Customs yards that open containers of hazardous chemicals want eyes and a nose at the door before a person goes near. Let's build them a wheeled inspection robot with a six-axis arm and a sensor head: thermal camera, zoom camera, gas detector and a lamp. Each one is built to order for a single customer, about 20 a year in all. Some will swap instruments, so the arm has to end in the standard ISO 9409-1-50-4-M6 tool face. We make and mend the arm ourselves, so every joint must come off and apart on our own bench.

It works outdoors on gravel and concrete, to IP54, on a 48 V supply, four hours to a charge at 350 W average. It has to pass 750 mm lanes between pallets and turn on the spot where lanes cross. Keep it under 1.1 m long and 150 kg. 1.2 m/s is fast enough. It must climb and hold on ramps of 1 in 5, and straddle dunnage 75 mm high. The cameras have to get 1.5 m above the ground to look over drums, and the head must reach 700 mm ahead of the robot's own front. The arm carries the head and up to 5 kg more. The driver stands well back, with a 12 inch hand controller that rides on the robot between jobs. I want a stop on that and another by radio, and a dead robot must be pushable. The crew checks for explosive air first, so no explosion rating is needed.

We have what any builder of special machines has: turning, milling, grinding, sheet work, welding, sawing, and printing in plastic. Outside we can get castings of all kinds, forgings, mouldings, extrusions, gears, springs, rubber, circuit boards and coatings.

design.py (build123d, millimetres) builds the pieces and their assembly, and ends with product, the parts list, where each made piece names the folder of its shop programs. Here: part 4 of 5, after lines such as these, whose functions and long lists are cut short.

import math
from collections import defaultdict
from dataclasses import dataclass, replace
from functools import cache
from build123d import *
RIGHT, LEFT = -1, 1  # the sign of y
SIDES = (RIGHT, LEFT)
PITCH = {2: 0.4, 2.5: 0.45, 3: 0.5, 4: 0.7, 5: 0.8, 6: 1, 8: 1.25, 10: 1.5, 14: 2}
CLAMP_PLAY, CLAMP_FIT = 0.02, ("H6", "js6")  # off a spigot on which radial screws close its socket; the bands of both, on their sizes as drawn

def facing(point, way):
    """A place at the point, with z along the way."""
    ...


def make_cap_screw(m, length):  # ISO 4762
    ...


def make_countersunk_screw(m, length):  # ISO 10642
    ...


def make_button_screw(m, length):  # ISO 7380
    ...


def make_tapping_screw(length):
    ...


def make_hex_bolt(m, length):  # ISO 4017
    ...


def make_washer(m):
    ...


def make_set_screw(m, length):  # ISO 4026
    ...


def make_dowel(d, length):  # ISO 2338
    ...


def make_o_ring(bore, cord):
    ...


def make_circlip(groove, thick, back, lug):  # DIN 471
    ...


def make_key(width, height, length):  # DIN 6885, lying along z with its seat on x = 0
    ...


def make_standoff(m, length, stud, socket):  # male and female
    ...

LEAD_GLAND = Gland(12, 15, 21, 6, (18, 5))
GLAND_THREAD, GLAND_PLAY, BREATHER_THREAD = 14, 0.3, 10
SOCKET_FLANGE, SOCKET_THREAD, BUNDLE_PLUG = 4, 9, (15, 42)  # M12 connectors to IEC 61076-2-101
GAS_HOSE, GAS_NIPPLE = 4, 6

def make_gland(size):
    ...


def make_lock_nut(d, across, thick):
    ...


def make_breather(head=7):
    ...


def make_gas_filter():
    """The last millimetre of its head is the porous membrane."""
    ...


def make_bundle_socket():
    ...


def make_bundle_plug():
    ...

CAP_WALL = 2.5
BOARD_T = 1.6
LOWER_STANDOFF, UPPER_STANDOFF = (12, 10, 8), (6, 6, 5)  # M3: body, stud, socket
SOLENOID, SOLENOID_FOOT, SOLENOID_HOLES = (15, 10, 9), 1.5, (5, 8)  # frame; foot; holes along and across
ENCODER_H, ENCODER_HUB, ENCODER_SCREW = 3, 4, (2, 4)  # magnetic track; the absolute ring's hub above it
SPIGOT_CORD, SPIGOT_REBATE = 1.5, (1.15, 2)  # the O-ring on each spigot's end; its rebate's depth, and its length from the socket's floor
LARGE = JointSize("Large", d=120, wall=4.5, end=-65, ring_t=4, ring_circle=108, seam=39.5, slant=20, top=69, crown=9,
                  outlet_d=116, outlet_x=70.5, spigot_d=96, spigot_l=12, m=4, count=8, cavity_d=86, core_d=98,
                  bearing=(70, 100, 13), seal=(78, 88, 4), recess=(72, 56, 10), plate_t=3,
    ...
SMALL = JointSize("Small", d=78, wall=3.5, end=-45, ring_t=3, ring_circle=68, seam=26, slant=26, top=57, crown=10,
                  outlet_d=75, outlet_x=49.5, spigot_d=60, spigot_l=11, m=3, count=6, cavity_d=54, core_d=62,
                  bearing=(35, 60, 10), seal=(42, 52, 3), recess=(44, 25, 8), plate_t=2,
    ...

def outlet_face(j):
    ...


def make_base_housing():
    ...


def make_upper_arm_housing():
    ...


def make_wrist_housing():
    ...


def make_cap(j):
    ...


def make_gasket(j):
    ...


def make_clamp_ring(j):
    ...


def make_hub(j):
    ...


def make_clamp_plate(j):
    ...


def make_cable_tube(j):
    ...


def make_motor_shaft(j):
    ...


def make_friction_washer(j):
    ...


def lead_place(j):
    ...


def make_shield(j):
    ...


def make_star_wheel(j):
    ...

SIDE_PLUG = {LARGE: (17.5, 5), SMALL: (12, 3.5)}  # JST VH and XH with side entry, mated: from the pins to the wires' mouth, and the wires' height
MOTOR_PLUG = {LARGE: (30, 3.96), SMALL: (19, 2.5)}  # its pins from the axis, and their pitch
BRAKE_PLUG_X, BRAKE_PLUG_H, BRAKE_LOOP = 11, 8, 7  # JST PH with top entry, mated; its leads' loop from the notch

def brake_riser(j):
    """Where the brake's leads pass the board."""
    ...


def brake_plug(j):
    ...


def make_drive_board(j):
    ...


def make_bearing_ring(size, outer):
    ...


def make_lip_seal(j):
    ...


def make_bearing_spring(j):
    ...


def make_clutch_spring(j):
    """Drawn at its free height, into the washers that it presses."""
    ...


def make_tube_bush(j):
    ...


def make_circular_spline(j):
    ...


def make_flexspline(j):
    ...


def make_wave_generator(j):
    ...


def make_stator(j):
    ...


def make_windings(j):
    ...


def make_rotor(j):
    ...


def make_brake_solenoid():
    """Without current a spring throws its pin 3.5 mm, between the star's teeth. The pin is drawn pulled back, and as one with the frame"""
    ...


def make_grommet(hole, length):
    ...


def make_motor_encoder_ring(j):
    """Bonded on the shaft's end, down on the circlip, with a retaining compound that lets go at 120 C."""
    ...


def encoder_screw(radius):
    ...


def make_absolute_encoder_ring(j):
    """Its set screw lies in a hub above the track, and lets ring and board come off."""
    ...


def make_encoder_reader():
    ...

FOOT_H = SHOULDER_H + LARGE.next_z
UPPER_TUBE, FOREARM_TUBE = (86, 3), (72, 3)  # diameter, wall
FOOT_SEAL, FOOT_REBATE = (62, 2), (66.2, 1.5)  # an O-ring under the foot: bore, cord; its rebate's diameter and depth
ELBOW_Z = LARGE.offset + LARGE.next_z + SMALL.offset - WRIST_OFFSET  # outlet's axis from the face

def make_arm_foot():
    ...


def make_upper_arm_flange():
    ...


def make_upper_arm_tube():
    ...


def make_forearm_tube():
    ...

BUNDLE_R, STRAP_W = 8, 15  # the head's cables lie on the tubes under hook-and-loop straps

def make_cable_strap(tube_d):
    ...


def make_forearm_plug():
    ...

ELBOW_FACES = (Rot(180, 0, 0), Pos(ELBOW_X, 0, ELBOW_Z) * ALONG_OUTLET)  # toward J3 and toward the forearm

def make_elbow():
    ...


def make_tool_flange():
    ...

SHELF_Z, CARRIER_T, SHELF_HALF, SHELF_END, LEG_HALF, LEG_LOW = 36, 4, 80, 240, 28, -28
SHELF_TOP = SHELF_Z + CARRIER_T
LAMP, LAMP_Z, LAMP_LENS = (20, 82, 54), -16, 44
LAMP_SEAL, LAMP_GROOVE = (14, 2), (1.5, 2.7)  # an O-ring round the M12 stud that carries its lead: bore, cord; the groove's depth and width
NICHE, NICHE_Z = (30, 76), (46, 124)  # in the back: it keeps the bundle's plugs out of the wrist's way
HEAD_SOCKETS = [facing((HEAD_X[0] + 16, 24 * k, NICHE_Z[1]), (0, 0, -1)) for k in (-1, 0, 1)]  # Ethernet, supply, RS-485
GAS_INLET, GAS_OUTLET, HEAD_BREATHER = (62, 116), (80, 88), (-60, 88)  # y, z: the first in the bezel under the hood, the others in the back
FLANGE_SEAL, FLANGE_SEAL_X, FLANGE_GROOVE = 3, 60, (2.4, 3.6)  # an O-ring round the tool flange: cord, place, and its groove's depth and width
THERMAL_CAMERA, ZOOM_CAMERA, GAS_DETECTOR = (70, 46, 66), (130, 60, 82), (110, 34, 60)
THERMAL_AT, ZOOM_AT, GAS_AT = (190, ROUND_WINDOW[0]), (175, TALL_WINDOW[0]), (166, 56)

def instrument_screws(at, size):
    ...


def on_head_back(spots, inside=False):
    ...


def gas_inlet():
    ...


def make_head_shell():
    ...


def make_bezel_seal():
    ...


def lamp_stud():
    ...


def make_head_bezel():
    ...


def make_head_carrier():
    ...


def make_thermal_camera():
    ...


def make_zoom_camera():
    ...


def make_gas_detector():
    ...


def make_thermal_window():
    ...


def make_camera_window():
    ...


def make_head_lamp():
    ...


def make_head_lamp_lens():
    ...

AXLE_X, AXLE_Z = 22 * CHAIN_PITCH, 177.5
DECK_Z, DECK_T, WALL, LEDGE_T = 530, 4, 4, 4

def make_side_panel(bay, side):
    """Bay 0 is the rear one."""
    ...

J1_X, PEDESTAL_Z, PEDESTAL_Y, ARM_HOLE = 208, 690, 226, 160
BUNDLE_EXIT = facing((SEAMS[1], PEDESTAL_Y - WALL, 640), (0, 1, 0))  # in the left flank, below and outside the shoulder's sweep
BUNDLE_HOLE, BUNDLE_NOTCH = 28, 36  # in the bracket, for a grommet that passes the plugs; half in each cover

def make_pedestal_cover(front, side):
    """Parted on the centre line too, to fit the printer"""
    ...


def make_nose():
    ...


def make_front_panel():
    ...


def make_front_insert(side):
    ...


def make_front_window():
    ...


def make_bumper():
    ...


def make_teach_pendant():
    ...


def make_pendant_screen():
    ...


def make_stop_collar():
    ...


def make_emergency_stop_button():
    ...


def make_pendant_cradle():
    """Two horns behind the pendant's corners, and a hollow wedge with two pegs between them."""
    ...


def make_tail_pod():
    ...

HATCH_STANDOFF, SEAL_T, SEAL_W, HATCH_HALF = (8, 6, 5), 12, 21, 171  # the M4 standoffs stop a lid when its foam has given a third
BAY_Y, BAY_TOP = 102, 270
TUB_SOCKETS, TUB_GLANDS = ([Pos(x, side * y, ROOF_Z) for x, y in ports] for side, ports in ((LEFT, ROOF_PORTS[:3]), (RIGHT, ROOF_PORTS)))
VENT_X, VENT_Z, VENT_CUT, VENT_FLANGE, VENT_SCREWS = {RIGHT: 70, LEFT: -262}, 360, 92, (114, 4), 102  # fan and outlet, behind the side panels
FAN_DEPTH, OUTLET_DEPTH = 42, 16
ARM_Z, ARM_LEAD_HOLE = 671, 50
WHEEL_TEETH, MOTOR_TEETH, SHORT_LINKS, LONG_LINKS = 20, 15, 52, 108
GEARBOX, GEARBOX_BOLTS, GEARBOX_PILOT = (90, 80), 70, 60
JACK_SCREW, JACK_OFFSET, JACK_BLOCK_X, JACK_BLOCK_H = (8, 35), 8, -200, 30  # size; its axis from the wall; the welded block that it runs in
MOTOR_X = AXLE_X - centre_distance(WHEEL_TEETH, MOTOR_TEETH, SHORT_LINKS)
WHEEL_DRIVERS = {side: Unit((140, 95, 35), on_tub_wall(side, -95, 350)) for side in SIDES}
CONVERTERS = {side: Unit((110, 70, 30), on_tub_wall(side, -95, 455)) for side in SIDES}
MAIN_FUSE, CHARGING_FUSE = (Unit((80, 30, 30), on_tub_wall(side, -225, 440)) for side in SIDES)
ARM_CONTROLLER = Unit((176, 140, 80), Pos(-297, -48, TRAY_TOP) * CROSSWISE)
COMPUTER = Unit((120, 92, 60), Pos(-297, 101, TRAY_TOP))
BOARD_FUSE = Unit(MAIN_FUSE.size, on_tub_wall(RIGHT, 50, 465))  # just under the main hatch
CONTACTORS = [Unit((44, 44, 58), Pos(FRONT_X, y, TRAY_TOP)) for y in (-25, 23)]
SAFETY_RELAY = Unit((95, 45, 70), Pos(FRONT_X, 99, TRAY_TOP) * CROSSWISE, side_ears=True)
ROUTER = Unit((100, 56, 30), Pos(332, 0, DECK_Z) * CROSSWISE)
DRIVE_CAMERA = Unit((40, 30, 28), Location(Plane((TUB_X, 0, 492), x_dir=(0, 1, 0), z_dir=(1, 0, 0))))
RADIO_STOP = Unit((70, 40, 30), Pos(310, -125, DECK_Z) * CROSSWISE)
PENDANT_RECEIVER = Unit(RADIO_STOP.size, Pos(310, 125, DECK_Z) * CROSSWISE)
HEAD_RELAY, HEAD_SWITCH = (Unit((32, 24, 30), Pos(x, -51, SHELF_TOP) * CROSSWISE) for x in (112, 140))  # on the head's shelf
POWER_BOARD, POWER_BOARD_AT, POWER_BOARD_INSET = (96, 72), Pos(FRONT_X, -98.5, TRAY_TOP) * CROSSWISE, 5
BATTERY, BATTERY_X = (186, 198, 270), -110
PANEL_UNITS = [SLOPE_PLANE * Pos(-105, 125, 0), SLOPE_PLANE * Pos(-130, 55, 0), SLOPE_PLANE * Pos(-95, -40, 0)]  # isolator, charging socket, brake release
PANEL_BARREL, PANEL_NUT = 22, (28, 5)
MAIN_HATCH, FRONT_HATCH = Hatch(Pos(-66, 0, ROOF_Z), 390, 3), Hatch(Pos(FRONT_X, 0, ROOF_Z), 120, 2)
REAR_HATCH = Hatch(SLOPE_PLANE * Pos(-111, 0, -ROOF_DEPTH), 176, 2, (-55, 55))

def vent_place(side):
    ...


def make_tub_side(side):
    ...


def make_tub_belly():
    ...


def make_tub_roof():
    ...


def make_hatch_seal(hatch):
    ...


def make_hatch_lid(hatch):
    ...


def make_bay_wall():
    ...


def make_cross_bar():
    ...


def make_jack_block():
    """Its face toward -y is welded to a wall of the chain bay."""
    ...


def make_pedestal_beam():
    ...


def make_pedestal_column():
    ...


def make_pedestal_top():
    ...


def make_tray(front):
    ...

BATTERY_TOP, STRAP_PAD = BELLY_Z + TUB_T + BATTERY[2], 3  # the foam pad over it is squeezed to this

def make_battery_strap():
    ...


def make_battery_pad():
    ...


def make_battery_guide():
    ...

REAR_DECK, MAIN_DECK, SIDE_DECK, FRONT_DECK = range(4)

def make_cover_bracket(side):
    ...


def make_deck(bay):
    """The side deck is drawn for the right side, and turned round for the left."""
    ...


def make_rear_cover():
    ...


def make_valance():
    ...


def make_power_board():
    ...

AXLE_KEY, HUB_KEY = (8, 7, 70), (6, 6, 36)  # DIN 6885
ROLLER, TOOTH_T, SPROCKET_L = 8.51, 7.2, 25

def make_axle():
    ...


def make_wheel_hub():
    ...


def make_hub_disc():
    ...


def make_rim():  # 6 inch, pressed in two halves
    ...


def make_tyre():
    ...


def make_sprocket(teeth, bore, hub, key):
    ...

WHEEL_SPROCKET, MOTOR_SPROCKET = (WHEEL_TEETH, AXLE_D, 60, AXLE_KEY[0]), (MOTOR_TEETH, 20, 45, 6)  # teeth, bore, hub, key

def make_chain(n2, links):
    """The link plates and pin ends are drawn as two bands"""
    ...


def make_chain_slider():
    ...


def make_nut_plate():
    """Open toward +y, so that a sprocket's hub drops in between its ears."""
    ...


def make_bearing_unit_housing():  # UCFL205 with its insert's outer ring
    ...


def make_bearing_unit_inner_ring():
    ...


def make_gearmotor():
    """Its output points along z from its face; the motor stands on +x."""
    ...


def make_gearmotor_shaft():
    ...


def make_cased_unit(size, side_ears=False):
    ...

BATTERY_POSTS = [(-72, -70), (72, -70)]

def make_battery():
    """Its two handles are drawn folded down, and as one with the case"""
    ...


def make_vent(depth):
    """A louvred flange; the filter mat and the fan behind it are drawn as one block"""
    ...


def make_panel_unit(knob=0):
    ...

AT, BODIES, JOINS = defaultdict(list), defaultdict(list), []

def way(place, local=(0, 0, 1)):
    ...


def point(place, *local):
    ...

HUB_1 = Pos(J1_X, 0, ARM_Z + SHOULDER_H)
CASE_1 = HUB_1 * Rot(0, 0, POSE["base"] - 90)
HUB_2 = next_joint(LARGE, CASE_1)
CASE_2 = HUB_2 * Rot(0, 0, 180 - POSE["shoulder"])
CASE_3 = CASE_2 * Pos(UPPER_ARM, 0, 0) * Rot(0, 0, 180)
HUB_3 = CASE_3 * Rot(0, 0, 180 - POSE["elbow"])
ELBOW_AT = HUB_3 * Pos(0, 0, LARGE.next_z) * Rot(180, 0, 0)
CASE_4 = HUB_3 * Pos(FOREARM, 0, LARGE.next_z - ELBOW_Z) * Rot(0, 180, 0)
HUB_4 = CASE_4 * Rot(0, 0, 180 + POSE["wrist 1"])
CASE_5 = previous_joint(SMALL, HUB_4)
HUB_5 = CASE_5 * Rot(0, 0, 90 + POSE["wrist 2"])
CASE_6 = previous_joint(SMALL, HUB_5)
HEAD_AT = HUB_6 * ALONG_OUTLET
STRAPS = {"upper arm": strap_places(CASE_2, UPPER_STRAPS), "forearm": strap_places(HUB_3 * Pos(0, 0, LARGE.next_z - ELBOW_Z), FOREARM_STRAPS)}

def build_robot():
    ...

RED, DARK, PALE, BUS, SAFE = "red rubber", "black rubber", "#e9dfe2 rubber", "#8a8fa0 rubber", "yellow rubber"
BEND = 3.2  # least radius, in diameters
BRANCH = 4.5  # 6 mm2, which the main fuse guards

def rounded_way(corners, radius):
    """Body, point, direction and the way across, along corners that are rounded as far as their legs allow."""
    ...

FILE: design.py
def strands(wires, radius, corners):
    """Wires (diameter, finish, and two offsets) that run side by side."""
    cables, across = [{"d": d, "finish": finish, "through": []} for d, finish, _, _ in wires], Vector(0.6, 0.7, 0.4)
    for body, spot, heading, given in rounded_way(corners, radius):
        if given:
            across = given if given.dot(across) >= 0 else -given
        across = (across - heading * across.dot(heading)).normalized()
        for cable, (_, _, u, v) in zip(cables, wires):
            cable["through"].append([body, [round(c, 2) for c in spot + across * u + heading.cross(across) * v], [round(c, 4) for c in heading]])
    return cables


def corners_on(body, frame, *points, flat=False):
    """Corners in a frame; flat wires lie side by side along its y."""
    return [(body, (frame * Pos(*p)).position, Vector(way(frame, (0, 1, 0))) if flat else None) for p in points]


def lead(d, finish, *points, body="chassis", frame=Pos()):
    return strands([(d, finish, 0, 0)], BEND * d, corners_on(body, frame, *points))


def pair(d, *points, body="chassis", frame=Pos()):
    """A red and a black wire."""
    return strands([(d, RED, d / 2, 0), (d, DARK, -d / 2, 0)], (BEND + 0.5) * d, corners_on(body, frame, *points))


def down_to(plug, z):
    return (*plug[:2], z), plug


def over(start, end, z, *via):
    """Up from one plug, across at a height, and down to another."""
    return start, (*start[:2], z), *((x, y, z) for x, y in via), (*end[:2], z), end


ARM_WIRE = {LARGE: 2.6, SMALL: 2}  # 1.25 and 0.34 mm2, as the boards' plugs take them
PHASE_WIRE, BRAKE_WIRE = {LARGE: 2, SMALL: 1.4}, 1  # 0.75, 0.25 and 0.14 mm2
# The pins of the bus plugs for the hollow axis and for the outlet. On the large board they have side entry, toward +x, to stay under the cap
BUS_PLUGS = {LARGE: (-47, 21), SMALL: (-18, 17)}
WRIST_PLUG = (-44, -17)  # the fused plug on the large board, from which the elbow feeds the wrists
OUTLET_DROP = {LARGE: 49, SMALL: 33}  # where the wires go down past the board's flat


def arm_wires(j, corners):
    d = ARM_WIRE[j]
    return strands([(d, RED, -d, 0), (d, BUS, 0, 0), (d, DARK, d, 0)], 8.5 if j is LARGE else 8, corners)


def from_side_plug(j, size, x, y, run):
    """Out of the mouth of a plug with side entry, toward +x."""
    reach, height = SIDE_PLUG[size]
    return [(x + reach + ahead, y, j.board_z + BOARD_T + height) for ahead in (0, run)]


def from_top_plug(j, x):
    return [(x, 0, j.board_z + BOARD_T + 2), (x, 0, j.top - CAP_WALL - 1.5)]


def through_axis(j, case, on_case, hub, on_hub):
    """From a board over the encoder's hub, down its joint's tube, and out of the output hub."""
    x, apex = BUS_PLUGS[j][0], j.top - CAP_WALL - (2 if j is LARGE else 1.5)
    if case is CASE_3:
        start = [*from_side_plug(j, SMALL, *WRIST_PLUG, 5), (-13, -6, apex)]
    else:
        start = [*from_side_plug(j, j, x, 0, 5), (-13, 0, apex)] if j is LARGE else from_top_plug(j, x)
    return corners_on(on_case, case, *start, (0, 0, apex), flat=True) + corners_on(on_hub, hub, (0, 0, j.hub_z), flat=True)


def through_outlet(j, case, on_case):
    """From a board past its flat to the outlet's axis."""
    x, down = BUS_PLUGS[j][1], OUTLET_DROP[j]
    start = from_side_plug(j, j, x, 0, 0)[:1] if j is LARGE else from_top_plug(j, x)
    return corners_on(on_case, case, *start, (down, 0, start[-1][2]), (down, 0, 0), flat=True)


def motor_leads(j, case, body):
    """Up through the shield's grommet, out over the shield, and round the board's notch into the plug on top."""
    d, (pins, pitch), (reach, height), cables = PHASE_WIRE[j], MOTOR_PLUG[j], SIDE_PLUG[j], []
    low, high, mouth = j.shield_z + BEND * d, j.board_z + BOARD_T + height, -pins - reach
    for k in (-1, 0, 1):
        x, y, _ = point(lead_place(j) * Rot(0, 0, 120 * k), 0.6 * d, 0, 0)
        turn_y = mouth - 3.05 * d
        cables += lead(d, DARK, (x, y, j.stack_top + j.motor[4]), (x, y, low), (k * pitch, turn_y, low), (k * pitch, turn_y, high), (k * pitch, mouth, high), body=body, frame=case)
    return cables


def brake_leads(j, case, body):
    """From the solenoid's side up through the board's other notch, and down into the plug on top."""
    (x, y), z, seated, cables = brake_riser(j), j.shield_z + SOLENOID[2] / 2, j.board_z + BOARD_T + BRAKE_PLUG_H, []
    for k, finish in ((-1, DARK), (1, RED)):
        start, plug = (SOLENOID[1] / 2, j.boss_d / 2 + SOLENOID[0] - 4 - k, z), (x + k, brake_plug(j)[1], seated)
        cables += lead(BRAKE_WIRE, finish, start, *over((x + k, y, z), plug, seated + BEND * BRAKE_WIRE), body=body, frame=case)
    return cables


def arm_cables():
    links = ["chassis", "shoulder link", "upper arm", "forearm", "wrist 1 link", "wrist 2 link"]
    cases = list(zip((LARGE,) * 3 + (SMALL,) * 3, (CASE_1, CASE_2, CASE_3, CASE_4, CASE_5, CASE_6), (links[k] for k in (1, 2, 2, 3, 4, 5))))
    axes = [through_axis(*case, hub, links[k]) for case, hub, k in zip(cases, (HUB_1, HUB_2, HUB_3, HUB_4, HUB_5), (0, 1, 3, 4, 5))]
    outlets = [through_outlet(*case) for case in cases]
    feed = corners_on("chassis", Pos(), (J1_X, 0, ARM_Z), (J1_X, 0, 400), *down_to(ARM_CONTROLLER.plug(1), 400))
    elbow = corners_on("forearm", ELBOW_AT, (0, 0, ELBOW_Z - 25), (25, 0, ELBOW_Z), flat=True)
    cables = arm_wires(LARGE, axes[0] + feed) + arm_wires(LARGE, outlets[0] + axes[1][::-1]) + arm_wires(LARGE, outlets[1] + outlets[2][::-1])
    cables += arm_wires(SMALL, axes[2] + elbow + outlets[3][::-1]) + arm_wires(SMALL, axes[3] + outlets[4][::-1]) + arm_wires(SMALL, axes[4] + outlets[5][::-1])
    return cables + [cable for case in cases for cable in motor_leads(*case) + brake_leads(*case)]


def head_bundle():
    """Ethernet, supply and RS-485, plugged at both ends and tied to the links, with free loops at the base, the elbow and the wrists."""

    def strapped(link, tube):
        """Straight under each strap, and bowed off the tube between them."""
        first, last = (corners_on(link, place, *((tube[0] / 2 + BUNDLE_R, 0, z) for z in (-31, 28))) for place in STRAPS[link])
        middle, axis = (first[1][1] + last[0][1]) / 2, (STRAPS[link][0].position + STRAPS[link][1].position) / 2
        return [*first, (link, axis + (middle - axis).normalized() * (tube[0] / 2 + BUNDLE_R + 5), None), *last]

    way_up = corners_on("chassis", BUNDLE_EXIT, (0, 0, -12), (0, 0, 40)) + corners_on("chassis", Pos(), (200, 262, 740), (292, 130, 712), (200, 110, 790))
    way_up += corners_on("shoulder link", CASE_1, (-55, -75, 5), (10, -115, -10), (40, -165, 70))
    way_up += corners_on("upper arm", CASE_2, (112, 125, -50), (88, 85, -46)) + strapped("upper arm", UPPER_TUBE) + corners_on("upper arm", CASE_2, (338, -70, -60), (335, -85, -205))
    way_up += corners_on("forearm", HUB_3, (62, -70, -205), (45, -62, -74)) + strapped("forearm", FOREARM_TUBE) + corners_on("wrist 1 link", CASE_5, (30, -46, -10))
    way_up += corners_on("wrist 2 link", CASE_6, (35, -55, 36), (30, -200, 10), (-45, -200, 10), (-48, -60, 45), (-53, 0, 40), (-53, 0, 5))
    cables = strands([(6, PALE, -3, -1.8), (6, DARK, 0, 3.5), (6, PALE, 3, -1.8)], 30, way_up)
    tail = SOCKET_FLANGE + BUNDLE_PLUG[1]
    for cable, low, high in zip(cables, TUB_SOCKETS, HEAD_SOCKETS):  # each fans out to its plugs
        first, last = cable["through"][0][1], point(HEAD_AT.inverse(), *cable["through"][-1][1])
        start, end = point(low, 0, 0, tail), point(high, 0, 0, tail)
        before = lead(6, PALE, *down_to(start, first[2])[::-1], (first[0], first[1] - 20, first[2]), first)
        after = lead(6, PALE, last, (last[0] + 10, *last[1:]), *down_to(end, last[2]), body="head", frame=HEAD_AT)
        cable["through"] = before[0]["through"][:-1] + cable["through"] + after[0]["through"][4:]
    return cables

def head_cables():
    """The sockets' leads, the lamp's lead and the inlet hose lie in loops, so that the instruments and the bezel are connected outside the shell."""
    zoom, thermal, gas = (at[0] - size[0] / 2 for at, size in ((ZOOM_AT, ZOOM_CAMERA), (THERMAL_AT, THERMAL_CAMERA), (GAS_AT, GAS_DETECTOR)))
    behind, ahead, loft = zoom - 18, SHELF_END + 4, NICHE_Z[1] + 22

    def to_back(plug, x, y, z):
        return [*down_to(plug, z)[::-1], (behind, plug[1], z), (behind, y, z), (x, y, z)]

    ways = [over(point(socket, 0, 0, -BREATHER_THREAD), plug, loft, (far, socket.position.Y), (far, plug[1]))
            for socket, plug, far in zip(HEAD_SOCKETS, (HEAD_SWITCH.plug(1), HEAD_RELAY.plug(0), HEAD_RELAY.plug(-1)), (220, 228, 236))]
    ways += [to_back(HEAD_SWITCH.plug(0), zoom, -10, 112), to_back(HEAD_RELAY.plug(1), zoom, -10, 100), to_back(HEAD_RELAY.plug(0.5), gas, GAS_AT[1], 88),
             *([*down_to(plug, z)[::-1], (thermal, plug[1], z)] for plug, z in ((HEAD_SWITCH.plug(-1), 92), (HEAD_RELAY.plug(-0.5), 100))),
             over(HEAD_RELAY.plug(0.25), HEAD_SWITCH.plug(0.5), 86),
             [*down_to(HEAD_RELAY.plug(-0.25), 125)[::-1], (ahead, -29, 125), (ahead, -29, 15), (150, -15, 15), (150, 0, LAMP_Z), point(lamp_stud(), 0, 0, -BREATHER_THREAD)]]
    inlet, outlet = (point(port, 0, 0, -BREATHER_THREAD - GAS_NIPPLE) for port in (gas_inlet(), *on_head_back([GAS_OUTLET])))
    hoses = [[inlet, (120, *GAS_INLET), (120, 55, loft), *down_to((205, 48, SHELF_TOP + GAS_DETECTOR[2]), loft)],
             [outlet, (ahead, *GAS_OUTLET), (ahead, 52, GAS_OUTLET[1]), (gas + GAS_DETECTOR[0], 52, GAS_OUTLET[1])]]
    return [cable for d, finish, runs in ((3, DARK, ways), (GAS_HOSE, "clear", hoses)) for run in runs for cable in lead(d, finish, *run, body="head", frame=HEAD_AT)]


POWER_PLUGS = {"24 V converter": (-30, 28), "12 V converter": (-16, 28), "battery": (-2, 28), "enable": (12, 28), "precharge": (29, 28)}  # on the power board


def board_plug(name, along=0.0):
    return point(POWER_BOARD_AT * Pos(along, 0), *POWER_PLUGS[name], UPPER_STANDOFF[0] + BOARD_T + 11)


def through_roof(gland, high, low=460):
    """Down through a gland, from a height over the roof to one under the pedestal's beams."""
    return [(*point(gland, 0, 0, 0)[:2], z) for z in (high, low)]


def pendant_lead():
    """From the pendant's receiver round the front of the arm's column, and down to the arm controller."""
    plug, (high, low) = PENDANT_RECEIVER.plug(), through_roof(TUB_GLANDS[0], 620)
    return lead(6, DARK, *down_to(plug, high[2])[::-1], (plug[0], *high[1:]), high, low, (120, -112, 445), (-150, -108, 420), *down_to(ARM_CONTROLLER.plug(0.5), 420))


def head_feed():
    """From the roof's sockets: Ethernet and RS-485 to the computer, and the supply to the 12 V converter's fourth output."""
    ethernet, supply, serial = (point(socket, 0, 0, -BREATHER_THREAD) for socket in TUB_SOCKETS)
    converter = CONVERTERS[LEFT]
    cables = lead(6, PALE, *down_to(ethernet, 447)[::-1], (130, 120, 447), (-150, 120, 447), *down_to(COMPUTER.plug(0.15), 425))
    cables += pair(2.5, *down_to(supply, 468)[::-1], (120, 118, 468), converter.plug(1, 24), converter.plug(1))
    return cables + lead(4, BUS, *down_to(serial, 433)[::-1], (130, 107, 433), (-150, 107, 433), *down_to(COMPUTER.plug(-0.6), 410))


def stop_cables():
    """To the safety relay from both stops and the brake release key; from it to every drive; the contactors' mirror contacts; and from the key to the wheel brakes."""
    high, low = through_roof(TUB_GLANDS[3], 585)
    cables = lead(4, SAFE, *down_to(RADIO_STOP.plug(), high[2])[::-1], high, low, *down_to(SAFETY_RELAY.plug(0.75), low[2]))
    cables += lead(5, SAFE, *over(ARM_CONTROLLER.plug(0.25), SAFETY_RELAY.plug(1), 412, (0, 10), (120, 10)))
    key = [point(PANEL_UNITS[2], 0, 0, -36 - out) for out in (0, 20)]
    for side, contactor in zip(SIDES, CONTACTORS):
        driver = WHEEL_DRIVERS[side]
        cables += lead(4, SAFE, *down_to(SAFETY_RELAY.plug(0.25), 425)[::-1], (290, side * 112, 425), (-20, side * 112, 425), (-75, side * 115, 390), driver.plug(0.7, 22), driver.plug(0.7))
        cables += lead(3, SAFE, *over(contactor.plug(0.5), SAFETY_RELAY.plug(-0.75), 388))
        cables += lead(3, DARK, *key, (-135, side * 112, 425), driver.plug(-0.75, 25), driver.plug(-0.75))
    return cables + lead(6, SAFE, *key, (-135, 0, 450), (120, 0, 450), *down_to(SAFETY_RELAY.plug(-0.25), 450))


def base_cables():
    minus, plus = ((BATTERY_X + x, y, BATTERY_TOP + 10) for x, y in BATTERY_POSTS)
    isolator, socket = ([[point(place, 0, y, -36 - out) for out in (0, tail)] for y in (-5, 5)] for place, tail in zip(PANEL_UNITS, (65, 30)))
    first, second, volts_24, volts_12 = *CONTACTORS, CONVERTERS[RIGHT], CONVERTERS[LEFT]
    cables = lead(7, RED, *down_to(plus, 440)[::-1], MAIN_FUSE.plug(1, 72), MAIN_FUSE.plug(1))
    cables += lead(7, RED, MAIN_FUSE.plug(-1), MAIN_FUSE.plug(-1, 50), *isolator[0][::-1])
    cables += lead(7, RED, *isolator[1], (-200, 112, 385), (200, 112, 385), *down_to(first.plug(-1), 385))
    cables += lead(7, RED, *over(first.plug(1), second.plug(1), 382))
    cables += lead(3.5, DARK, *socket[0], (-200, 50, 392), *down_to(minus, 392)) + lead(3.5, RED, *socket[1], CHARGING_FUSE.plug(-1, 45), CHARGING_FUSE.plug(-1))
    cables += lead(BRANCH, RED, CHARGING_FUSE.plug(1), CHARGING_FUSE.plug(1, 45), MAIN_FUSE.plug(-0.5, 45), MAIN_FUSE.plug(-0.5))
    for side in SIDES:
        driver, motor, converter = WHEEL_DRIVERS[side], (MOTOR_X, side * (BAY_Y - GEARBOX[1] / 2), AXLE_Z + GEARBOX[0] / 2 + 215), CONVERTERS[side]
        cables += lead(BRANCH, RED, *down_to(second.plug(-1), 440)[::-1], (315, side * 112, 440), (-10, side * 112, 440), (-67, side * 119, 400), driver.plug(1, 18), driver.plug(1))
        cables += lead(BRANCH, DARK, minus, (*minus[:2], 402), (-123, side * 119, 402), driver.plug(-1, 18), driver.plug(-1))
        cables += lead(6, DARK, driver.plug(0.4), driver.plug(0.4, 24), (-84, side * 113, 395), (0, side * 75, 480), (MOTOR_X - 10, motor[1], 480), (MOTOR_X - 10, *motor[1:]))
        cables += lead(4, BUS, driver.plug(0), driver.plug(0, 15), (-95, side * 122, 410), (0, side * 90, 490), (MOTOR_X + 10, motor[1], 490), (MOTOR_X + 10, *motor[1:]))
        cables += lead(4, BUS, driver.plug(-0.5), driver.plug(-0.5, 30), (-109, side * 107, 420), *down_to(COMPUTER.plug(0.5), 420))
        plug = board_plug("24 V converter" if side == RIGHT else "12 V converter")
        cables += pair(2.5, *down_to(plug, 455)[::-1], (270, side * 126, 455), converter.plug(0.5, 16), converter.plug(0.5))
    cables += lead(BRANCH, RED, *over(second.plug(-1), ARM_CONTROLLER.plug(0), 392, (120, -10), (0, -10)))
    cables += lead(BRANCH, DARK, *over(minus, ARM_CONTROLLER.plug(-0.4), 398))
    cables += lead(BRANCH, RED, *down_to(first.plug(-1), 400)[::-1], (200, -60, 400), BOARD_FUSE.plug(1, 45), BOARD_FUSE.plug(1))
    cables += lead(3, RED, BOARD_FUSE.plug(-1), BOARD_FUSE.plug(-1, 26), (130, -118, 410), *down_to(board_plug("battery", -2.5), 410))
    cables += lead(3, DARK, *over(minus, board_plug("battery", 2.5), 386, (-20, -108), (200, -108)))
    for pole, terminal in zip((3.6, -3.6), (first.plug(1), second.plug(-1))):  # the precharge lies across the second contactor alone
        cables += lead(BRANCH, RED, *over(board_plug("precharge", pole), terminal, 374))
    cables += pair(2, *over(SAFETY_RELAY.plug(-1), board_plug("enable"), 392, (300, 50)))
    cables += [cable for k, contactor in enumerate(CONTACTORS) for cable in pair(2, *over(SAFETY_RELAY.plug(k / 2 - 0.5), contactor.plug(), 378))]
    cables += pair(2.5, volts_24.plug(-1), volts_24.plug(-1, 40), *down_to(ARM_CONTROLLER.plug(-1), 430))
    cables += pair(2, volts_24.plug(-0.3), volts_24.plug(-0.3, 20), (-40, 112, 430), (0, 118, 382), (255, 118, 382), *down_to(SAFETY_RELAY.plug(0.5), 382))
    cables += pair(2.5, volts_12.plug(-1), volts_12.plug(-1, 40), *down_to(COMPUTER.plug(1), 410))
    cables += lead(4, BUS, *over(COMPUTER.plug(-1), ARM_CONTROLLER.plug(0.75), 396))
    cables += pair(2, volts_24.plug(1), volts_24.plug(1, 16), (VENT_X[RIGHT], -120, 455), *(point(vent_place(RIGHT), 0, 35, -FAN_DEPTH - out) for out in (18, 0)))
    sources = [volts_12.plug(0), volts_12.plug(0, 30)], [*down_to(COMPUTER.plug(-0.2), 420)[::-1], (-150, 95, 460)]
    for side, gland, finish, source in zip(SIDES, TUB_GLANDS[1:3], (DARK, BUS), sources):
        high, low = through_roof(gland, 600)
        cables += lead(4, finish, *source, (130, 112, low[2]), low, high, (305, *high[1:]), *down_to(ROUTER.plug(side / 5), high[2]))
        cables += lead(4, finish, *source, (320, 100, low[2]), *(point(DRIVE_CAMERA.place, side * 3, 0, z) for z in (-40, 0)))
    return cables


# ---------------------------------------------------------------- the product

SHEET, BAR_ALLOY, HARD_ALLOY, CASTING, PRINT = "aluminium 5052-H32", "aluminium 6061-T6", "aluminium 7075-T6", "aluminium A356", "PA12"
PLATE_STEEL = "structural steel S355"
WHITE, BLACK, BLUE, GREY, BRIGHT = "#eef0f2 paint", "#24262a paint", "#1d479c paint", "#85888b paint", "aluminium"
WHEEL = "all-terrain wheel: tubeless tyre 145/70-6 on a three-bolt steel rim, 90 kg"
GEARMOTOR = "servo gearmotor 48 V 750 W, 60 N m at 107 rpm, with right-angle planetary gearbox, encoder and spring-applied 24 V brake of 36 N m at the output"
BEARING_UNIT = "flanged ball bearing unit UCFL205 with two grub screws, bore 25, 14 kN"
PENDANT_UNIT = "radio teach pendant 12 inch, reach 100 m, IP54, with 8 hour battery and charger, two-channel emergency stop button, reset key and docking pockets"
LAMP_UNIT = "LED spot lamp 12 V 5 W, IP65, with its lead potted in an M12 stud and two mounting holes"


def made(folder, material, finish):
    return {"folder": folder, "material": material, "finish": finish}


def bought(what, material, finish, grams, threads=None):
    return {"bought": what, "material": material, "finish": finish, "grams": grams} | ({"threads": threads} if threads else {})


def thread(male, d, pitch, place, length):
    return {"male": male, "d": d, "pitch": pitch, "from": point(place, 0, 0, 0), "to": point(place, 0, 0, -length)}


def female(places, m, length):
    return [thread(False, m, PITCH[m], place, length) for place in places]


def standoff_threads(m, length, stud, socket):
    return [thread(True, m, PITCH[m], Pos(), stud), *female([Pos(0, 0, length)], m, socket)]


def barrel_thread(d, length):
    return [thread(True, d, 1.5, Pos(), length)]


def lock_nut_thread(d, thick):
    return [thread(False, d, 1.5, Pos(0, 0, thick), thick)]


def grub_thread(sprocket):
    return female([facing((sprocket[2] / 2, 0, SPROCKET_L / 2), (1, 0, 0))], 6, (sprocket[2] - sprocket[1]) / 2 - 3)


def instrument_threads(size):
    return female([facing((x, y, 0), (0, 0, -1)) for x, y in instrument_screws((0, 0), size)], 4, 8)


def clamp_fits():
    """The sockets that radial screws close, and their spigots."""

    def fit(j, face, spigot=False):
        return {"at": point(face, (CLAMP_PLAY * spigot - j.spigot_d) / 2, 0, -j.link_screw[1]), "size": CLAMP_FIT[spigot]}

    fits = {"Arm foot": [fit(LARGE, Pos(0, 0, FOOT_H))], "Base housing": [fit(LARGE, outlet_face(LARGE))], "Wrist housing": [fit(SMALL, outlet_face(SMALL))],
            "Elbow": [fit(LARGE, ELBOW_FACES[0]), fit(SMALL, ELBOW_FACES[1])], "Tool flange": [fit(SMALL, Pos())], "Forearm plug": [fit(SMALL, Pos(), spigot=True)],
            **{f"{j.name} output hub": [fit(j, Pos(0, 0, j.next_z), spigot=True)] for j in (LARGE, SMALL)}}
    return {piece: {"features": features} for piece, features in fits.items()}


def joint_units(j, motor, gear, ball, roller, grams):
    """The bought parts of one size of joint; the grams in the order of the rows."""
    rows = [("stator", motor, "laminated silicon steel", "steel"), ("stator windings", motor, "copper, potted", "copper"),
            ("rotor", motor, "steel ring with neodymium magnets", "nickel"), ("wave generator", gear, "alloy steel", "bright steel"),
            ("flexspline", gear, "alloy steel", "grey steel"), ("circular spline", gear, "ductile iron", "grey steel"),
            ("rotor bearing outer ring", ball, "bearing steel", "bright steel"), ("rotor bearing inner ring", ball, "bearing steel", "bright steel"),
            ("crossed roller bearing outer ring", roller, "bearing steel", "bright steel"), ("crossed roller bearing inner ring", roller, "bearing steel", "bright steel"),
            ("lip seal", "rotary lip seal {} x {} x {}, NBR".format(*j.seal), "rubber NBR", "black rubber"),
            ("wave washer", f"wave spring washer for a bearing of {j.rotor_bearing[1]}, working height {j.washer_h}", "spring steel", "blackened steel"),
            ("motor encoder ring", f"incremental magnetic encoder ring {j.motor_ring_d}, bore {j.shaft_end_d}, for bonding", "steel with a magnet rim", "black"),
            ("absolute encoder ring", f"absolute magnetic encoder ring {j.joint_ring_d}, bore {j.tube_d}, with a set screw hub beside the track", "steel with a magnet rim", "black"),
            ("lead grommet", f"sleeve grommet for a hole of {j.m + 2}", "rubber NBR", "black rubber"),
            ("clutch spring", "wave spring washer {} x {}, free height {}, {} thick, {} N at {}".format(j.shaft_end_d + 0.5, j.clutch_d, *j.clutch_spring, j.washer_h),
             "spring steel", "blackened steel"),
            ("clutch circlip", f"shaft circlip DIN 471 {j.shaft_end_d} x {j.circlip[1]}, groove {j.circlip[0]} x {j.circlip[1] + 0.1:g}", "spring steel", "blackened steel"),
            ("tube bush", "oil-filled sintered bronze bush {} x {} x {}".format(j.tube_d, *j.bush), "sintered bronze", "bronze")]
    threads = {"absolute encoder ring": female([encoder_screw(j.ring_hub_d / 2)], ENCODER_SCREW[0], ENCODER_SCREW[1])}
    units = {f"{j.name} {name}": bought(what, material, finish, mass, threads.get(name)) for (name, what, material, finish), mass in zip(rows, grams)}
    units[f"{j.name} clutch spring"]["flexible"] = True
    return units


if __name__ == "__main__":
    order = build_robot()
    assembly = Compound(children=[
        *[place * make_tub_belly() for place in AT["Tub belly"]],  # Tub belly
        *[place * make_tub_side(RIGHT) for place in AT["Right tub side"]],  # Right tub side
        *[place * make_tub_side(LEFT) for place in AT["Left tub side"]],  # Left tub side
        *[place * make_tub_roof() for place in AT["Tub roof"]],  # Tub roof
        *[place * make_bay_wall() for place in AT["Bay wall"]],  # Bay wall
        *[place * make_cross_bar() for place in AT["Cross bar"]],  # Cross bar
        *[place * make_jack_block() for place in AT["Jack block"]],  # Jack block
        *[place * make_pedestal_beam() for place in AT["Pedestal beam"]],  # Pedestal beam
        *[place * make_pedestal_column() for place in AT["Pedestal column"]],  # Pedestal column
        *[place * make_pedestal_top() for place in AT["Pedestal top"]],  # Pedestal top
        *[place * make_tray(True) for place in AT["Front tray"]],  # Front tray
        *[place * make_tray(False) for place in AT["Rear tray"]],  # Rear tray
        *[place * make_battery_strap() for place in AT["Battery strap"]],  # Battery strap
        *[place * make_battery_pad() for place in AT["Battery pad"]],  # Battery pad
        *[place * make_battery_guide() for place in AT["Battery guide"]],  # Battery guide
        *[place * make_hatch_lid(MAIN_HATCH) for place in AT["Main hatch lid"]],  # Main hatch lid
        *[place * make_hatch_lid(FRONT_HATCH) for place in AT["Front hatch lid"]],  # Front hatch lid
        *[place * make_hatch_seal(MAIN_HATCH) for place in AT["Main hatch seal"]],  # Main hatch seal
        *[place * make_hatch_seal(FRONT_HATCH) for place in AT["Front hatch seal"]],  # Front hatch seal
        *[place * make_hatch_seal(REAR_HATCH) for place in AT["Rear hatch seal"]],  # Rear hatch seal
        *[place * make_deck(REAR_DECK) for place in AT["Rear deck"]],  # Rear deck
        *[place * make_deck(MAIN_DECK) for place in AT["Main deck"]],  # Main deck
        *[place * make_deck(SIDE_DECK) for place in AT["Side deck"]],  # Side deck
        *[place * make_deck(FRONT_DECK) for place in AT["Front deck"]],  # Front deck
        *[place * make_rear_cover() for place in AT["Rear cover"]],  # Rear cover
        *[place * make_valance() for place in AT["Valance"]],  # Valance
        *[place * make_cover_bracket(RIGHT) for place in AT["Right cover bracket"]],  # Right cover bracket
        *[place * make_side_panel(0, RIGHT) for place in AT["Right rear panel"]],  # Right rear panel
        *[place * make_side_panel(1, RIGHT) for place in AT["Right middle panel"]],  # Right middle panel
        *[place * make_side_panel(2, RIGHT) for place in AT["Right front panel"]],  # Right front panel
        *[place * make_pedestal_cover(False, RIGHT) for place in AT["Right rear pedestal cover"]],  # Right rear pedestal cover
        *[place * make_pedestal_cover(True, RIGHT) for place in AT["Right front pedestal cover"]],  # Right front pedestal cover
        *[place * make_front_insert(RIGHT) for place in AT["Right front insert"]],  # Right front insert
        *[place * make_cover_bracket(LEFT) for place in AT["Left cover bracket"]],  # Left cover bracket
        *[place * make_side_panel(0, LEFT) for place in AT["Left rear panel"]],  # Left rear panel
        *[place * make_side_panel(1, LEFT) for place in AT["Left middle panel"]],  # Left middle panel
        *[place * make_side_panel(2, LEFT) for place in AT["Left front panel"]],  # Left front panel
        *[place * make_pedestal_cover(False, LEFT) for place in AT["Left rear pedestal cover"]],  # Left rear pedestal cover
        *[place * make_pedestal_cover(True, LEFT) for place in AT["Left front pedestal cover"]],  # Left front pedestal cover
        *[place * make_front_insert(LEFT) for place in AT["Left front insert"]],  # Left front insert
        *[place * make_nose() for place in AT["Nose"]],  # Nose
        *[place * make_front_panel() for place in AT["Front panel"]],  # Front panel
        *[place * make_front_window() for place in AT["Front window"]],  # Front window
        *[place * make_bumper() for place in AT["Bumper"]],  # Bumper
        *[place * make_pendant_cradle() for place in AT["Pendant cradle"]],  # Pendant cradle
        *[place * make_tail_pod() for place in AT["Tail pod"]],  # Tail pod
        *[place * make_axle() for place in AT["Axle"]],  # Axle
        *[place * make_wheel_hub() for place in AT["Wheel hub"]],  # Wheel hub
        *[place * make_hub_disc() for place in AT["Hub disc"]],  # Hub disc
        *[place * make_chain_slider() for place in AT["Chain slider"]],  # Chain slider
        *[place * make_nut_plate() for place in AT["Bearing nut plate"]],  # Bearing nut plate
        *[place * make_power_board() for place in AT["Power board"]],  # Power board
        *[place * make_base_housing() for place in AT["Base housing"]],  # Base housing
        *[place * make_upper_arm_housing() for place in AT["Upper arm housing"]],  # Upper arm housing
        *[place * make_wrist_housing() for place in AT["Wrist housing"]],  # Wrist housing
        *[place * make_elbow() for place in AT["Elbow"]],  # Elbow
        *[place * make_arm_foot() for place in AT["Arm foot"]],  # Arm foot
        *[place * make_upper_arm_flange() for place in AT["Upper arm flange"]],  # Upper arm flange
        *[place * make_upper_arm_tube() for place in AT["Upper arm tube"]],  # Upper arm tube
        *[place * make_forearm_plug() for place in AT["Forearm plug"]],  # Forearm plug
        *[place * make_forearm_tube() for place in AT["Forearm tube"]],  # Forearm tube
        *[place * make_tool_flange() for place in AT["Tool flange"]],  # Tool flange
        *[place * make_cap(LARGE) for place in AT["Large cap"]],  # Large cap
        *[place * make_gasket(LARGE) for place in AT["Large cap gasket"]],  # Large cap gasket
        *[place * make_clamp_ring(LARGE) for place in AT["Large clamp ring"]],  # Large clamp ring
        *[place * make_hub(LARGE) for place in AT["Large output hub"]],  # Large output hub
        *[place * make_clamp_plate(LARGE) for place in AT["Large clamp plate"]],  # Large clamp plate
        *[place * make_cable_tube(LARGE) for place in AT["Large cable tube"]],  # Large cable tube
        *[place * make_motor_shaft(LARGE) for place in AT["Large motor shaft"]],  # Large motor shaft
        *[place * make_shield(LARGE) for place in AT["Large motor shield"]],  # Large motor shield
        *[place * make_star_wheel(LARGE) for place in AT["Large brake star wheel"]],  # Large brake star wheel
        *[place * make_friction_washer(LARGE) for place in AT["Large friction washer"]],  # Large friction washer
        *[place * make_drive_board(LARGE) for place in AT["Large drive board"]],  # Large drive board
        *[place * make_cap(SMALL) for place in AT["Small cap"]],  # Small cap
        *[place * make_gasket(SMALL) for place in AT["Small cap gasket"]],  # Small cap gasket
        *[place * make_clamp_ring(SMALL) for place in AT["Small clamp ring"]],  # Small clamp ring
        *[place * make_hub(SMALL) for place in AT["Small output hub"]],  # Small output hub
        *[place * make_clamp_plate(SMALL) for place in AT["Small clamp plate"]],  # Small clamp plate
        *[place * make_cable_tube(SMALL) for place in AT["Small cable tube"]],  # Small cable tube
        *[place * make_motor_shaft(SMALL) for place in AT["Small motor shaft"]],  # Small motor shaft
        *[place * make_shield(SMALL) for place in AT["Small motor shield"]],  # Small motor shield
        *[place * make_star_wheel(SMALL) for place in AT["Small brake star wheel"]],  # Small brake star wheel
        *[place * make_friction_washer(SMALL) for place in AT["Small friction washer"]],  # Small friction washer
        *[place * make_drive_board(SMALL) for place in AT["Small drive board"]],  # Small drive board
        *[place * make_head_shell() for place in AT["Head shell"]],  # Head shell
        *[place * make_head_bezel() for place in AT["Head bezel"]],  # Head bezel
        *[place * make_head_carrier() for place in AT["Head carrier"]],  # Head carrier
        *[place * make_bezel_seal() for place in AT["Bezel seal"]],  # Bezel seal
        *[place * make_stator(LARGE) for place in AT["Large stator"]],  # Large stator
        *[place * make_windings(LARGE) for place in AT["Large stator windings"]],  # Large stator windings
        *[place * make_rotor(LARGE) for place in AT["Large rotor"]],  # Large rotor
        *[place * make_wave_generator(LARGE) for place in AT["Large wave generator"]],  # Large wave generator
        *[place * make_flexspline(LARGE) for place in AT["Large flexspline"]],  # Large flexspline
        *[place * make_circular_spline(LARGE) for place in AT["Large circular spline"]],  # Large circular spline
        *[place * make_bearing_ring(LARGE.rotor_bearing, True) for place in AT["Large rotor bearing outer ring"]],  # Large rotor bearing outer ring
        *[place * make_bearing_ring(LARGE.rotor_bearing, False) for place in AT["Large rotor bearing inner ring"]],  # Large rotor bearing inner ring
        *[place * make_bearing_ring(LARGE.bearing, True) for place in AT["Large crossed roller bearing outer ring"]],  # Large crossed roller bearing outer ring
        *[place * make_bearing_ring(LARGE.bearing, False) for place in AT["Large crossed roller bearing inner ring"]],  # Large crossed roller bearing inner ring
        *[place * make_lip_seal(LARGE) for place in AT["Large lip seal"]],  # Large lip seal
        *[place * make_bearing_spring(LARGE) for place in AT["Large wave washer"]],  # Large wave washer
        *[place * make_motor_encoder_ring(LARGE) for place in AT["Large motor encoder ring"]],  # Large motor encoder ring
        *[place * make_absolute_encoder_ring(LARGE) for place in AT["Large absolute encoder ring"]],  # Large absolute encoder ring
        *[place * make_grommet(LARGE.m + 2, LARGE.shield_t + 2) for place in AT["Large lead grommet"]],  # Large lead grommet
        *[place * make_clutch_spring(LARGE) for place in AT["Large clutch spring"]],  # Large clutch spring
        *[place * make_circlip(*LARGE.circlip) for place in AT["Large clutch circlip"]],  # Large clutch circlip
        *[place * make_tube_bush(LARGE) for place in AT["Large tube bush"]],  # Large tube bush
        *[place * make_stator(SMALL) for place in AT["Small stator"]],  # Small stator
        *[place * make_windings(SMALL) for place in AT["Small stator windings"]],  # Small stator windings
        *[place * make_rotor(SMALL) for place in AT["Small rotor"]],  # Small rotor
        *[place * make_wave_generator(SMALL) for place in AT["Small wave generator"]],  # Small wave generator
        *[place * make_flexspline(SMALL) for place in AT["Small flexspline"]],  # Small flexspline
        *[place * make_circular_spline(SMALL) for place in AT["Small circular spline"]],  # Small circular spline
        *[place * make_bearing_ring(SMALL.rotor_bearing, True) for place in AT["Small rotor bearing outer ring"]],  # Small rotor bearing outer ring
        *[place * make_bearing_ring(SMALL.rotor_bearing, False) for place in AT["Small rotor bearing inner ring"]],  # Small rotor bearing inner ring
        *[place * make_bearing_ring(SMALL.bearing, True) for place in AT["Small crossed roller bearing outer ring"]],  # Small crossed roller bearing outer ring
        *[place * make_bearing_ring(SMALL.bearing, False) for place in AT["Small crossed roller bearing inner ring"]],  # Small crossed roller bearing inner ring
        *[place * make_lip_seal(SMALL) for place in AT["Small lip seal"]],  # Small lip seal
        *[place * make_bearing_spring(SMALL) for place in AT["Small wave washer"]],  # Small wave washer
        *[place * make_motor_encoder_ring(SMALL) for place in AT["Small motor encoder ring"]],  # Small motor encoder ring
        *[place * make_absolute_encoder_ring(SMALL) for place in AT["Small absolute encoder ring"]],  # Small absolute encoder ring
        *[place * make_grommet(SMALL.m + 2, SMALL.shield_t + 2) for place in AT["Small lead grommet"]],  # Small lead grommet
        *[place * make_clutch_spring(SMALL) for place in AT["Small clutch spring"]],  # Small clutch spring
        *[place * make_circlip(*SMALL.circlip) for place in AT["Small clutch circlip"]],  # Small clutch circlip
        *[place * make_tube_bush(SMALL) for place in AT["Small tube bush"]],  # Small tube bush
        *[place * make_brake_solenoid() for place in AT["Brake solenoid"]],  # Brake solenoid
        *[place * make_encoder_reader() for place in AT["Motor encoder reader"]],  # Motor encoder reader
        *[place * make_encoder_reader() for place in AT["Absolute encoder reader"]],  # Absolute encoder reader
        *[place * make_standoff(3, *LOWER_STANDOFF) for place in AT["Lower standoff"]],  # Lower standoff
        *[place * make_standoff(3, *UPPER_STANDOFF) for place in AT["Upper standoff"]],  # Upper standoff
        *[place * make_standoff(4, *HATCH_STANDOFF) for place in AT["Hatch standoff"]],  # Hatch standoff
        *[place * make_tyre() for place in AT["Tyre"]],  # Tyre
        *[place * make_rim() for place in AT["Rim"]],  # Rim
        *[place * make_gearmotor() for place in AT["Wheel gearmotor"]],  # Wheel gearmotor
        *[place * make_gearmotor_shaft() for place in AT["Wheel gearmotor shaft"]],  # Wheel gearmotor shaft
        *[place * make_bearing_unit_housing() for place in AT["Axle bearing unit"]],  # Axle bearing unit
        *[place * make_bearing_unit_inner_ring() for place in AT["Axle bearing inner ring"]],  # Axle bearing inner ring
        *[place * make_set_screw(6, 6) for place in AT["Axle bearing grub screw"]],  # Axle bearing grub screw
        *[place * make_sprocket(*WHEEL_SPROCKET) for place in AT["Wheel sprocket"]],  # Wheel sprocket
        *[place * make_sprocket(*MOTOR_SPROCKET) for place in AT["Motor sprocket"]],  # Motor sprocket
        *[place * make_chain(MOTOR_TEETH, SHORT_LINKS) for place in AT["Motor chain"]],  # Motor chain
        *[place * make_chain(WHEEL_TEETH, LONG_LINKS) for place in AT["Axle chain"]],  # Axle chain
        *[place * make_key(*AXLE_KEY) for place in AT["Axle key"]],  # Axle key
        *[place * make_key(*HUB_KEY) for place in AT["Hub key"]],  # Hub key
        *[place * make_battery() for place in AT["Battery"]],  # Battery
        *[place * make_cased_unit(WHEEL_DRIVERS[RIGHT].size) for place in AT["Wheel driver"]],  # Wheel driver
        *[place * make_cased_unit(CONVERTERS[RIGHT].size) for place in AT["24 V converter"]],  # 24 V converter
        *[place * make_cased_unit(CONVERTERS[LEFT].size) for place in AT["12 V converter"]],  # 12 V converter
        *[place * make_cased_unit(ARM_CONTROLLER.size) for place in AT["Arm controller"]],  # Arm controller
        *[place * make_cased_unit(COMPUTER.size) for place in AT["Computer"]],  # Computer
        *[place * make_cased_unit(CONTACTORS[0].size) for place in AT["Contactor"]],  # Contactor
        *[place * make_cased_unit(SAFETY_RELAY.size, SAFETY_RELAY.side_ears) for place in AT["Safety relay"]],  # Safety relay

        *[place * make_cased_unit(MAIN_FUSE.size) for place in AT["Main fuse"]],  # Main fuse
        *[place * make_cased_unit(CHARGING_FUSE.size) for place in AT["Charging fuse"]],  # Charging fuse
        *[place * make_cased_unit(BOARD_FUSE.size) for place in AT["Board fuse"]],  # Board fuse
        *[place * make_cased_unit(ROUTER.size) for place in AT["Radio router"]],  # Radio router
        *[place * make_cased_unit(RADIO_STOP.size) for place in AT["Radio stop receiver"]],  # Radio stop receiver
        *[place * make_cased_unit(PENDANT_RECEIVER.size) for place in AT["Pendant receiver"]],  # Pendant receiver
        *[place * make_vent(FAN_DEPTH) for place in AT["Filter fan"]],  # Filter fan
        *[place * make_vent(OUTLET_DEPTH) for place in AT["Outlet filter"]],  # Outlet filter
        *[place * make_cased_unit(DRIVE_CAMERA.size) for place in AT["Drive camera"]],  # Drive camera
        *[place * make_cable_strap(UPPER_TUBE[0]) for place in AT["Upper arm cable strap"]],  # Upper arm cable strap
        *[place * make_cable_strap(FOREARM_TUBE[0]) for place in AT["Forearm cable strap"]],  # Forearm cable strap
        *[place * make_panel_unit(30) for place in AT["Battery isolator"]],  # Battery isolator
        *[place * make_panel_unit() for place in AT["Charging socket"]],  # Charging socket
        *[place * make_panel_unit(18) for place in AT["Brake release switch"]],  # Brake release switch
        *[place * make_lock_nut(PANEL_BARREL, *PANEL_NUT) for place in AT["Panel nut"]],  # Panel nut
        *[place * make_teach_pendant() for place in AT["Teach pendant"]],  # Teach pendant
        *[place * make_pendant_screen() for place in AT["Pendant screen"]],  # Pendant screen
        *[place * make_stop_collar() for place in AT["Stop collar"]],  # Stop collar
        *[place * make_emergency_stop_button() for place in AT["Emergency stop button"]],  # Emergency stop button
        *[place * make_thermal_camera() for place in AT["Thermal camera"]],  # Thermal camera
        *[place * make_zoom_camera() for place in AT["Zoom camera"]],  # Zoom camera
        *[place * make_gas_detector() for place in AT["Gas detector"]],  # Gas detector
        *[place * make_cased_unit(HEAD_RELAY.size) for place in AT["Head relay module"]],  # Head relay module
        *[place * make_cased_unit(HEAD_SWITCH.size) for place in AT["Head Ethernet switch"]],  # Head Ethernet switch
        *[place * make_thermal_window() for place in AT["Thermal window"]],  # Thermal window
        *[place * make_camera_window() for place in AT["Camera window"]],  # Camera window
        *[place * make_head_lamp() for place in AT["Head lamp"]],  # Head lamp
        *[place * make_head_lamp_lens() for place in AT["Head lamp lens"]],  # Head lamp lens
        *[place * make_bundle_socket() for place in AT["Bundle socket"]],  # Bundle socket
        *[place * make_bundle_plug() for place in AT["Bundle plug"]],  # Bundle plug
        *[place * make_grommet(BUNDLE_HOLE, DECK_T + 1) for place in AT["Bundle grommet"]],  # Bundle grommet
        *[place * make_gas_filter() for place in AT["Gas filter"]],  # Gas filter
        *[place * make_gland(LEAD_GLAND) for place in AT["Lead gland"]],  # Lead gland
        *[place * make_breather() for place in AT["Breather"]],  # Breather
        *[place * make_lock_nut(LEAD_GLAND.d, *LEAD_GLAND.nut) for place in AT["Lock nut M12"]],  # Lock nut M12
        *[place * make_cap_screw(4, 18) for place in AT["Circular spline screw M4x18"]],  # Circular spline screw M4x18
        *[place * make_cap_screw(3, 12) for place in AT["Circular spline screw M3x12"]],  # Circular spline screw M3x12
        *[place * make_cap_screw(5, 16) for place in AT["Flexspline screw M5x16"]],  # Flexspline screw M5x16
        *[place * make_cap_screw(3, 12) for place in AT["Flexspline screw M3x12"]],  # Flexspline screw M3x12
        *[place * make_cap_screw(2.5, 6) for place in AT["Brake screw M2.5x6"]],  # Brake screw M2.5x6
        *[place * make_cap_screw(3, 6) for place in AT["Cap screw M3x6"]],  # Cap screw M3x6
        *[place * make_cap_screw(6, 10) for place in AT["Cap screw M6x10"]],  # Cap screw M6x10
        *[place * make_cap_screw(6, 20) for place in AT["Cap screw M6x20"]],  # Cap screw M6x20
        *[place * make_cap_screw(8, 20) for place in AT["Cap screw M8x20"]],  # Cap screw M8x20
        *[place * make_cap_screw(8, 25) for place in AT["Axle screw M8x25"]],  # Axle screw M8x25
        *[place * make_cap_screw(10, 20) for place in AT["Wheel bolt M10x20"]],  # Wheel bolt M10x20
        *[place * make_countersunk_screw(4, 12) for place in AT["Ring screw M4x12"]],  # Ring screw M4x12
        *[place * make_countersunk_screw(3, 10) for place in AT["Ring screw M3x10"]],  # Ring screw M3x10
        *[place * make_countersunk_screw(2.5, 8) for place in AT["Plate screw M2.5x8"]],  # Plate screw M2.5x8
        *[place * make_countersunk_screw(5, 20) for place in AT["Socket screw M5x20"]],  # Socket screw M5x20
        *[place * make_countersunk_screw(4, 16) for place in AT["Socket screw M4x16"]],  # Socket screw M4x16
        *[place * make_countersunk_screw(4, 8) for place in AT["Panel screw M4x8"]],  # Panel screw M4x8
        *[place * make_countersunk_screw(4, 12) for place in AT["Sunk deck screw M4x12"]],  # Sunk deck screw M4x12
        *[place * make_countersunk_screw(4, 12) for place in AT["Tray screw M4x12"]],  # Tray screw M4x12
        *[place * make_button_screw(4, 6) for place in AT["Button screw M4x6"]],  # Button screw M4x6
        *[place * make_button_screw(4, 8) for place in AT["Button screw M4x8"]],  # Button screw M4x8
        *[place * make_button_screw(4, 10) for place in AT["Button screw M4x10"]],  # Button screw M4x10
        *[place * make_button_screw(4, 12) for place in AT["Button screw M4x12"]],  # Button screw M4x12
        *[place * make_button_screw(4, 12) for place in AT["Deck screw M4x12"]],  # Deck screw M4x12
        *[place * make_tapping_screw(13) for place in AT["Tapping screw 3.5x13"]],  # Tapping screw 3.5x13
        *[place * make_tapping_screw(25) for place in AT["Tapping screw 3.5x25"]],  # Tapping screw 3.5x25
        *[place * make_hex_bolt(14, 30) for place in AT["Bearing bolt M14x30"]],  # Bearing bolt M14x30
        *[place * make_hex_bolt(8, 20) for place in AT["Gearbox bolt M8x20"]],  # Gearbox bolt M8x20
        *[place * make_cap_screw(*JACK_SCREW) for place in AT["Jack screw M8x35"]],  # Jack screw M8x35
        *[place * make_washer(8) for place in AT["Washer M8"]],  # Washer M8
        *[place * make_washer(10) for place in AT["Washer M10"]],  # Washer M10
        *[place * make_washer(14) for place in AT["Washer M14"]],  # Washer M14
        *[place * make_o_ring(SMALL.outlet_d, FLANGE_SEAL) for place in AT["Flange seal"]],  # Flange seal
        *[place * make_o_ring(LARGE.spigot_d - 2 * SPIGOT_CORD, SPIGOT_CORD) for place in AT["Large spigot seal"]],  # Large spigot seal
        *[place * make_o_ring(SMALL.spigot_d - 2 * SPIGOT_CORD, SPIGOT_CORD) for place in AT["Small spigot seal"]],  # Small spigot seal
        *[place * make_o_ring(*FOOT_SEAL) for place in AT["Foot seal"]],  # Foot seal
        *[place * make_o_ring(*LAMP_SEAL) for place in AT["Lamp seal"]],  # Lamp seal
        *[place * make_set_screw(6, 10) for place in AT["Set screw M6x10"]],  # Set screw M6x10
        *[place * make_set_screw(*ENCODER_SCREW) for place in AT["Set screw M2x4"]],  # Set screw M2x4
        *[place * make_dowel(2.5, 6) for place in AT["Dowel 2.5x6"]],  # Dowel 2.5x6
        *[place * make_dowel(3, 14) for place in AT["Dowel 3x14"]],  # Dowel 3x14
        *[place * make_dowel(4, 6) for place in AT["Dowel 4x6"]],  # Dowel 4x6
        *[place * make_dowel(4, 10) for place in AT["Dowel 4x10"]],  # Dowel 4x10
        *[place * make_dowel(5, 20) for place in AT["Dowel 5x20"]],  # Dowel 5x20
        *[place * make_dowel(6, 10) for place in AT["Dowel 6x10"]],  # Dowel 6x10
        *[place * make_dowel(8, 16) for place in AT["Dowel 8x16"]],  # Dowel 8x16
    ])

    product = {
        "name": "wheeled inspection robot with a six-axis arm and a sensor head",
        "yearly": 20,
        "pieces": {
            "Tub belly": made("tub_belly", SHEET, WHITE),
            "Right tub side": made("right_tub_side", SHEET, WHITE),
            "Left tub side": made("left_tub_side", SHEET, WHITE),
            "Tub roof": made("tub_roof", SHEET, WHITE),
            "Bay wall": made("bay_wall", SHEET, WHITE),
            "Cross bar": made("cross_bar", BAR_ALLOY, WHITE),
            "Jack block": made("jack_block", BAR_ALLOY, WHITE),
            "Pedestal beam": made("pedestal_beam", BAR_ALLOY, WHITE),
            "Pedestal column": made("pedestal_column", BAR_ALLOY, WHITE),
            "Pedestal top": made("pedestal_top", BAR_ALLOY, WHITE),
            "Front tray": made("front_tray", SHEET, BRIGHT),
            "Rear tray": made("rear_tray", SHEET, BRIGHT),
            "Battery strap": made("battery_strap", "stainless steel 304", "stainless steel"),
            "Battery pad": made("battery_pad", "foam", "black foam"),
            "Battery guide": made("battery_guide", "PVC", "grey plastic"),
            "Main hatch lid": made("main_hatch_lid", SHEET, WHITE),
            "Front hatch lid": made("front_hatch_lid", SHEET, WHITE),
            "Main hatch seal": made("main_hatch_seal", "foam", "black foam"),
            "Front hatch seal": made("front_hatch_seal", "foam", "black foam"),
            "Rear hatch seal": made("rear_hatch_seal", "foam", "black foam"),
            "Rear deck": made("rear_deck", SHEET, BLACK),
            "Main deck": made("main_deck", SHEET, BLACK),
            "Side deck": made("side_deck", SHEET, BLACK),
            "Front deck": made("front_deck", SHEET, BLACK),
            "Rear cover": made("rear_cover", SHEET, WHITE),
            "Valance": made("valance", SHEET, BLUE),
            "Right cover bracket": made("right_cover_bracket", SHEET, BRIGHT),
            "Right rear panel": made("right_rear_panel", PRINT, WHITE),
            "Right middle panel": made("right_middle_panel", PRINT, WHITE),
            "Right front panel": made("right_front_panel", PRINT, WHITE),
            "Right rear pedestal cover": made("right_rear_pedestal_cover", PRINT, WHITE),
            "Right front pedestal cover": made("right_front_pedestal_cover", PRINT, WHITE),
            "Right front insert": made("right_front_insert", PRINT, WHITE),
            "Left cover bracket": made("left_cover_bracket", SHEET, BRIGHT),
            "Left rear panel": made("left_rear_panel", PRINT, WHITE),
            "Left middle panel": made("left_middle_panel", PRINT, WHITE),
            "Left front panel": made("left_front_panel", PRINT, WHITE),
            "Left rear pedestal cover": made("left_rear_pedestal_cover", PRINT, WHITE),
            "Left front pedestal cover": made("left_front_pedestal_cover", PRINT, WHITE),
            "Left front insert": made("left_front_insert", PRINT, WHITE),
            "Nose": made("nose", PRINT, "#d4d9de paint"),
            "Front panel": made("front_panel", PRINT, BLACK),
            "Front window": made("front_window", "acrylic", "#8f9aa0 clear"),
            "Bumper": made("bumper", PRINT, BLACK),
            "Pendant cradle": made("pendant_cradle", PRINT, BLACK),
            "Tail pod": made("tail_pod", PRINT, BLUE),
            "Axle": made("axle", "steel C45", "zinc steel"),
            "Wheel hub": made("wheel_hub", HARD_ALLOY, "black anodised aluminium"),
            "Hub disc": made("hub_disc", BAR_ALLOY, "#d98a2b paint"),
            "Chain slider": made("chain_slider", "acetal (POM)", "white plastic"),
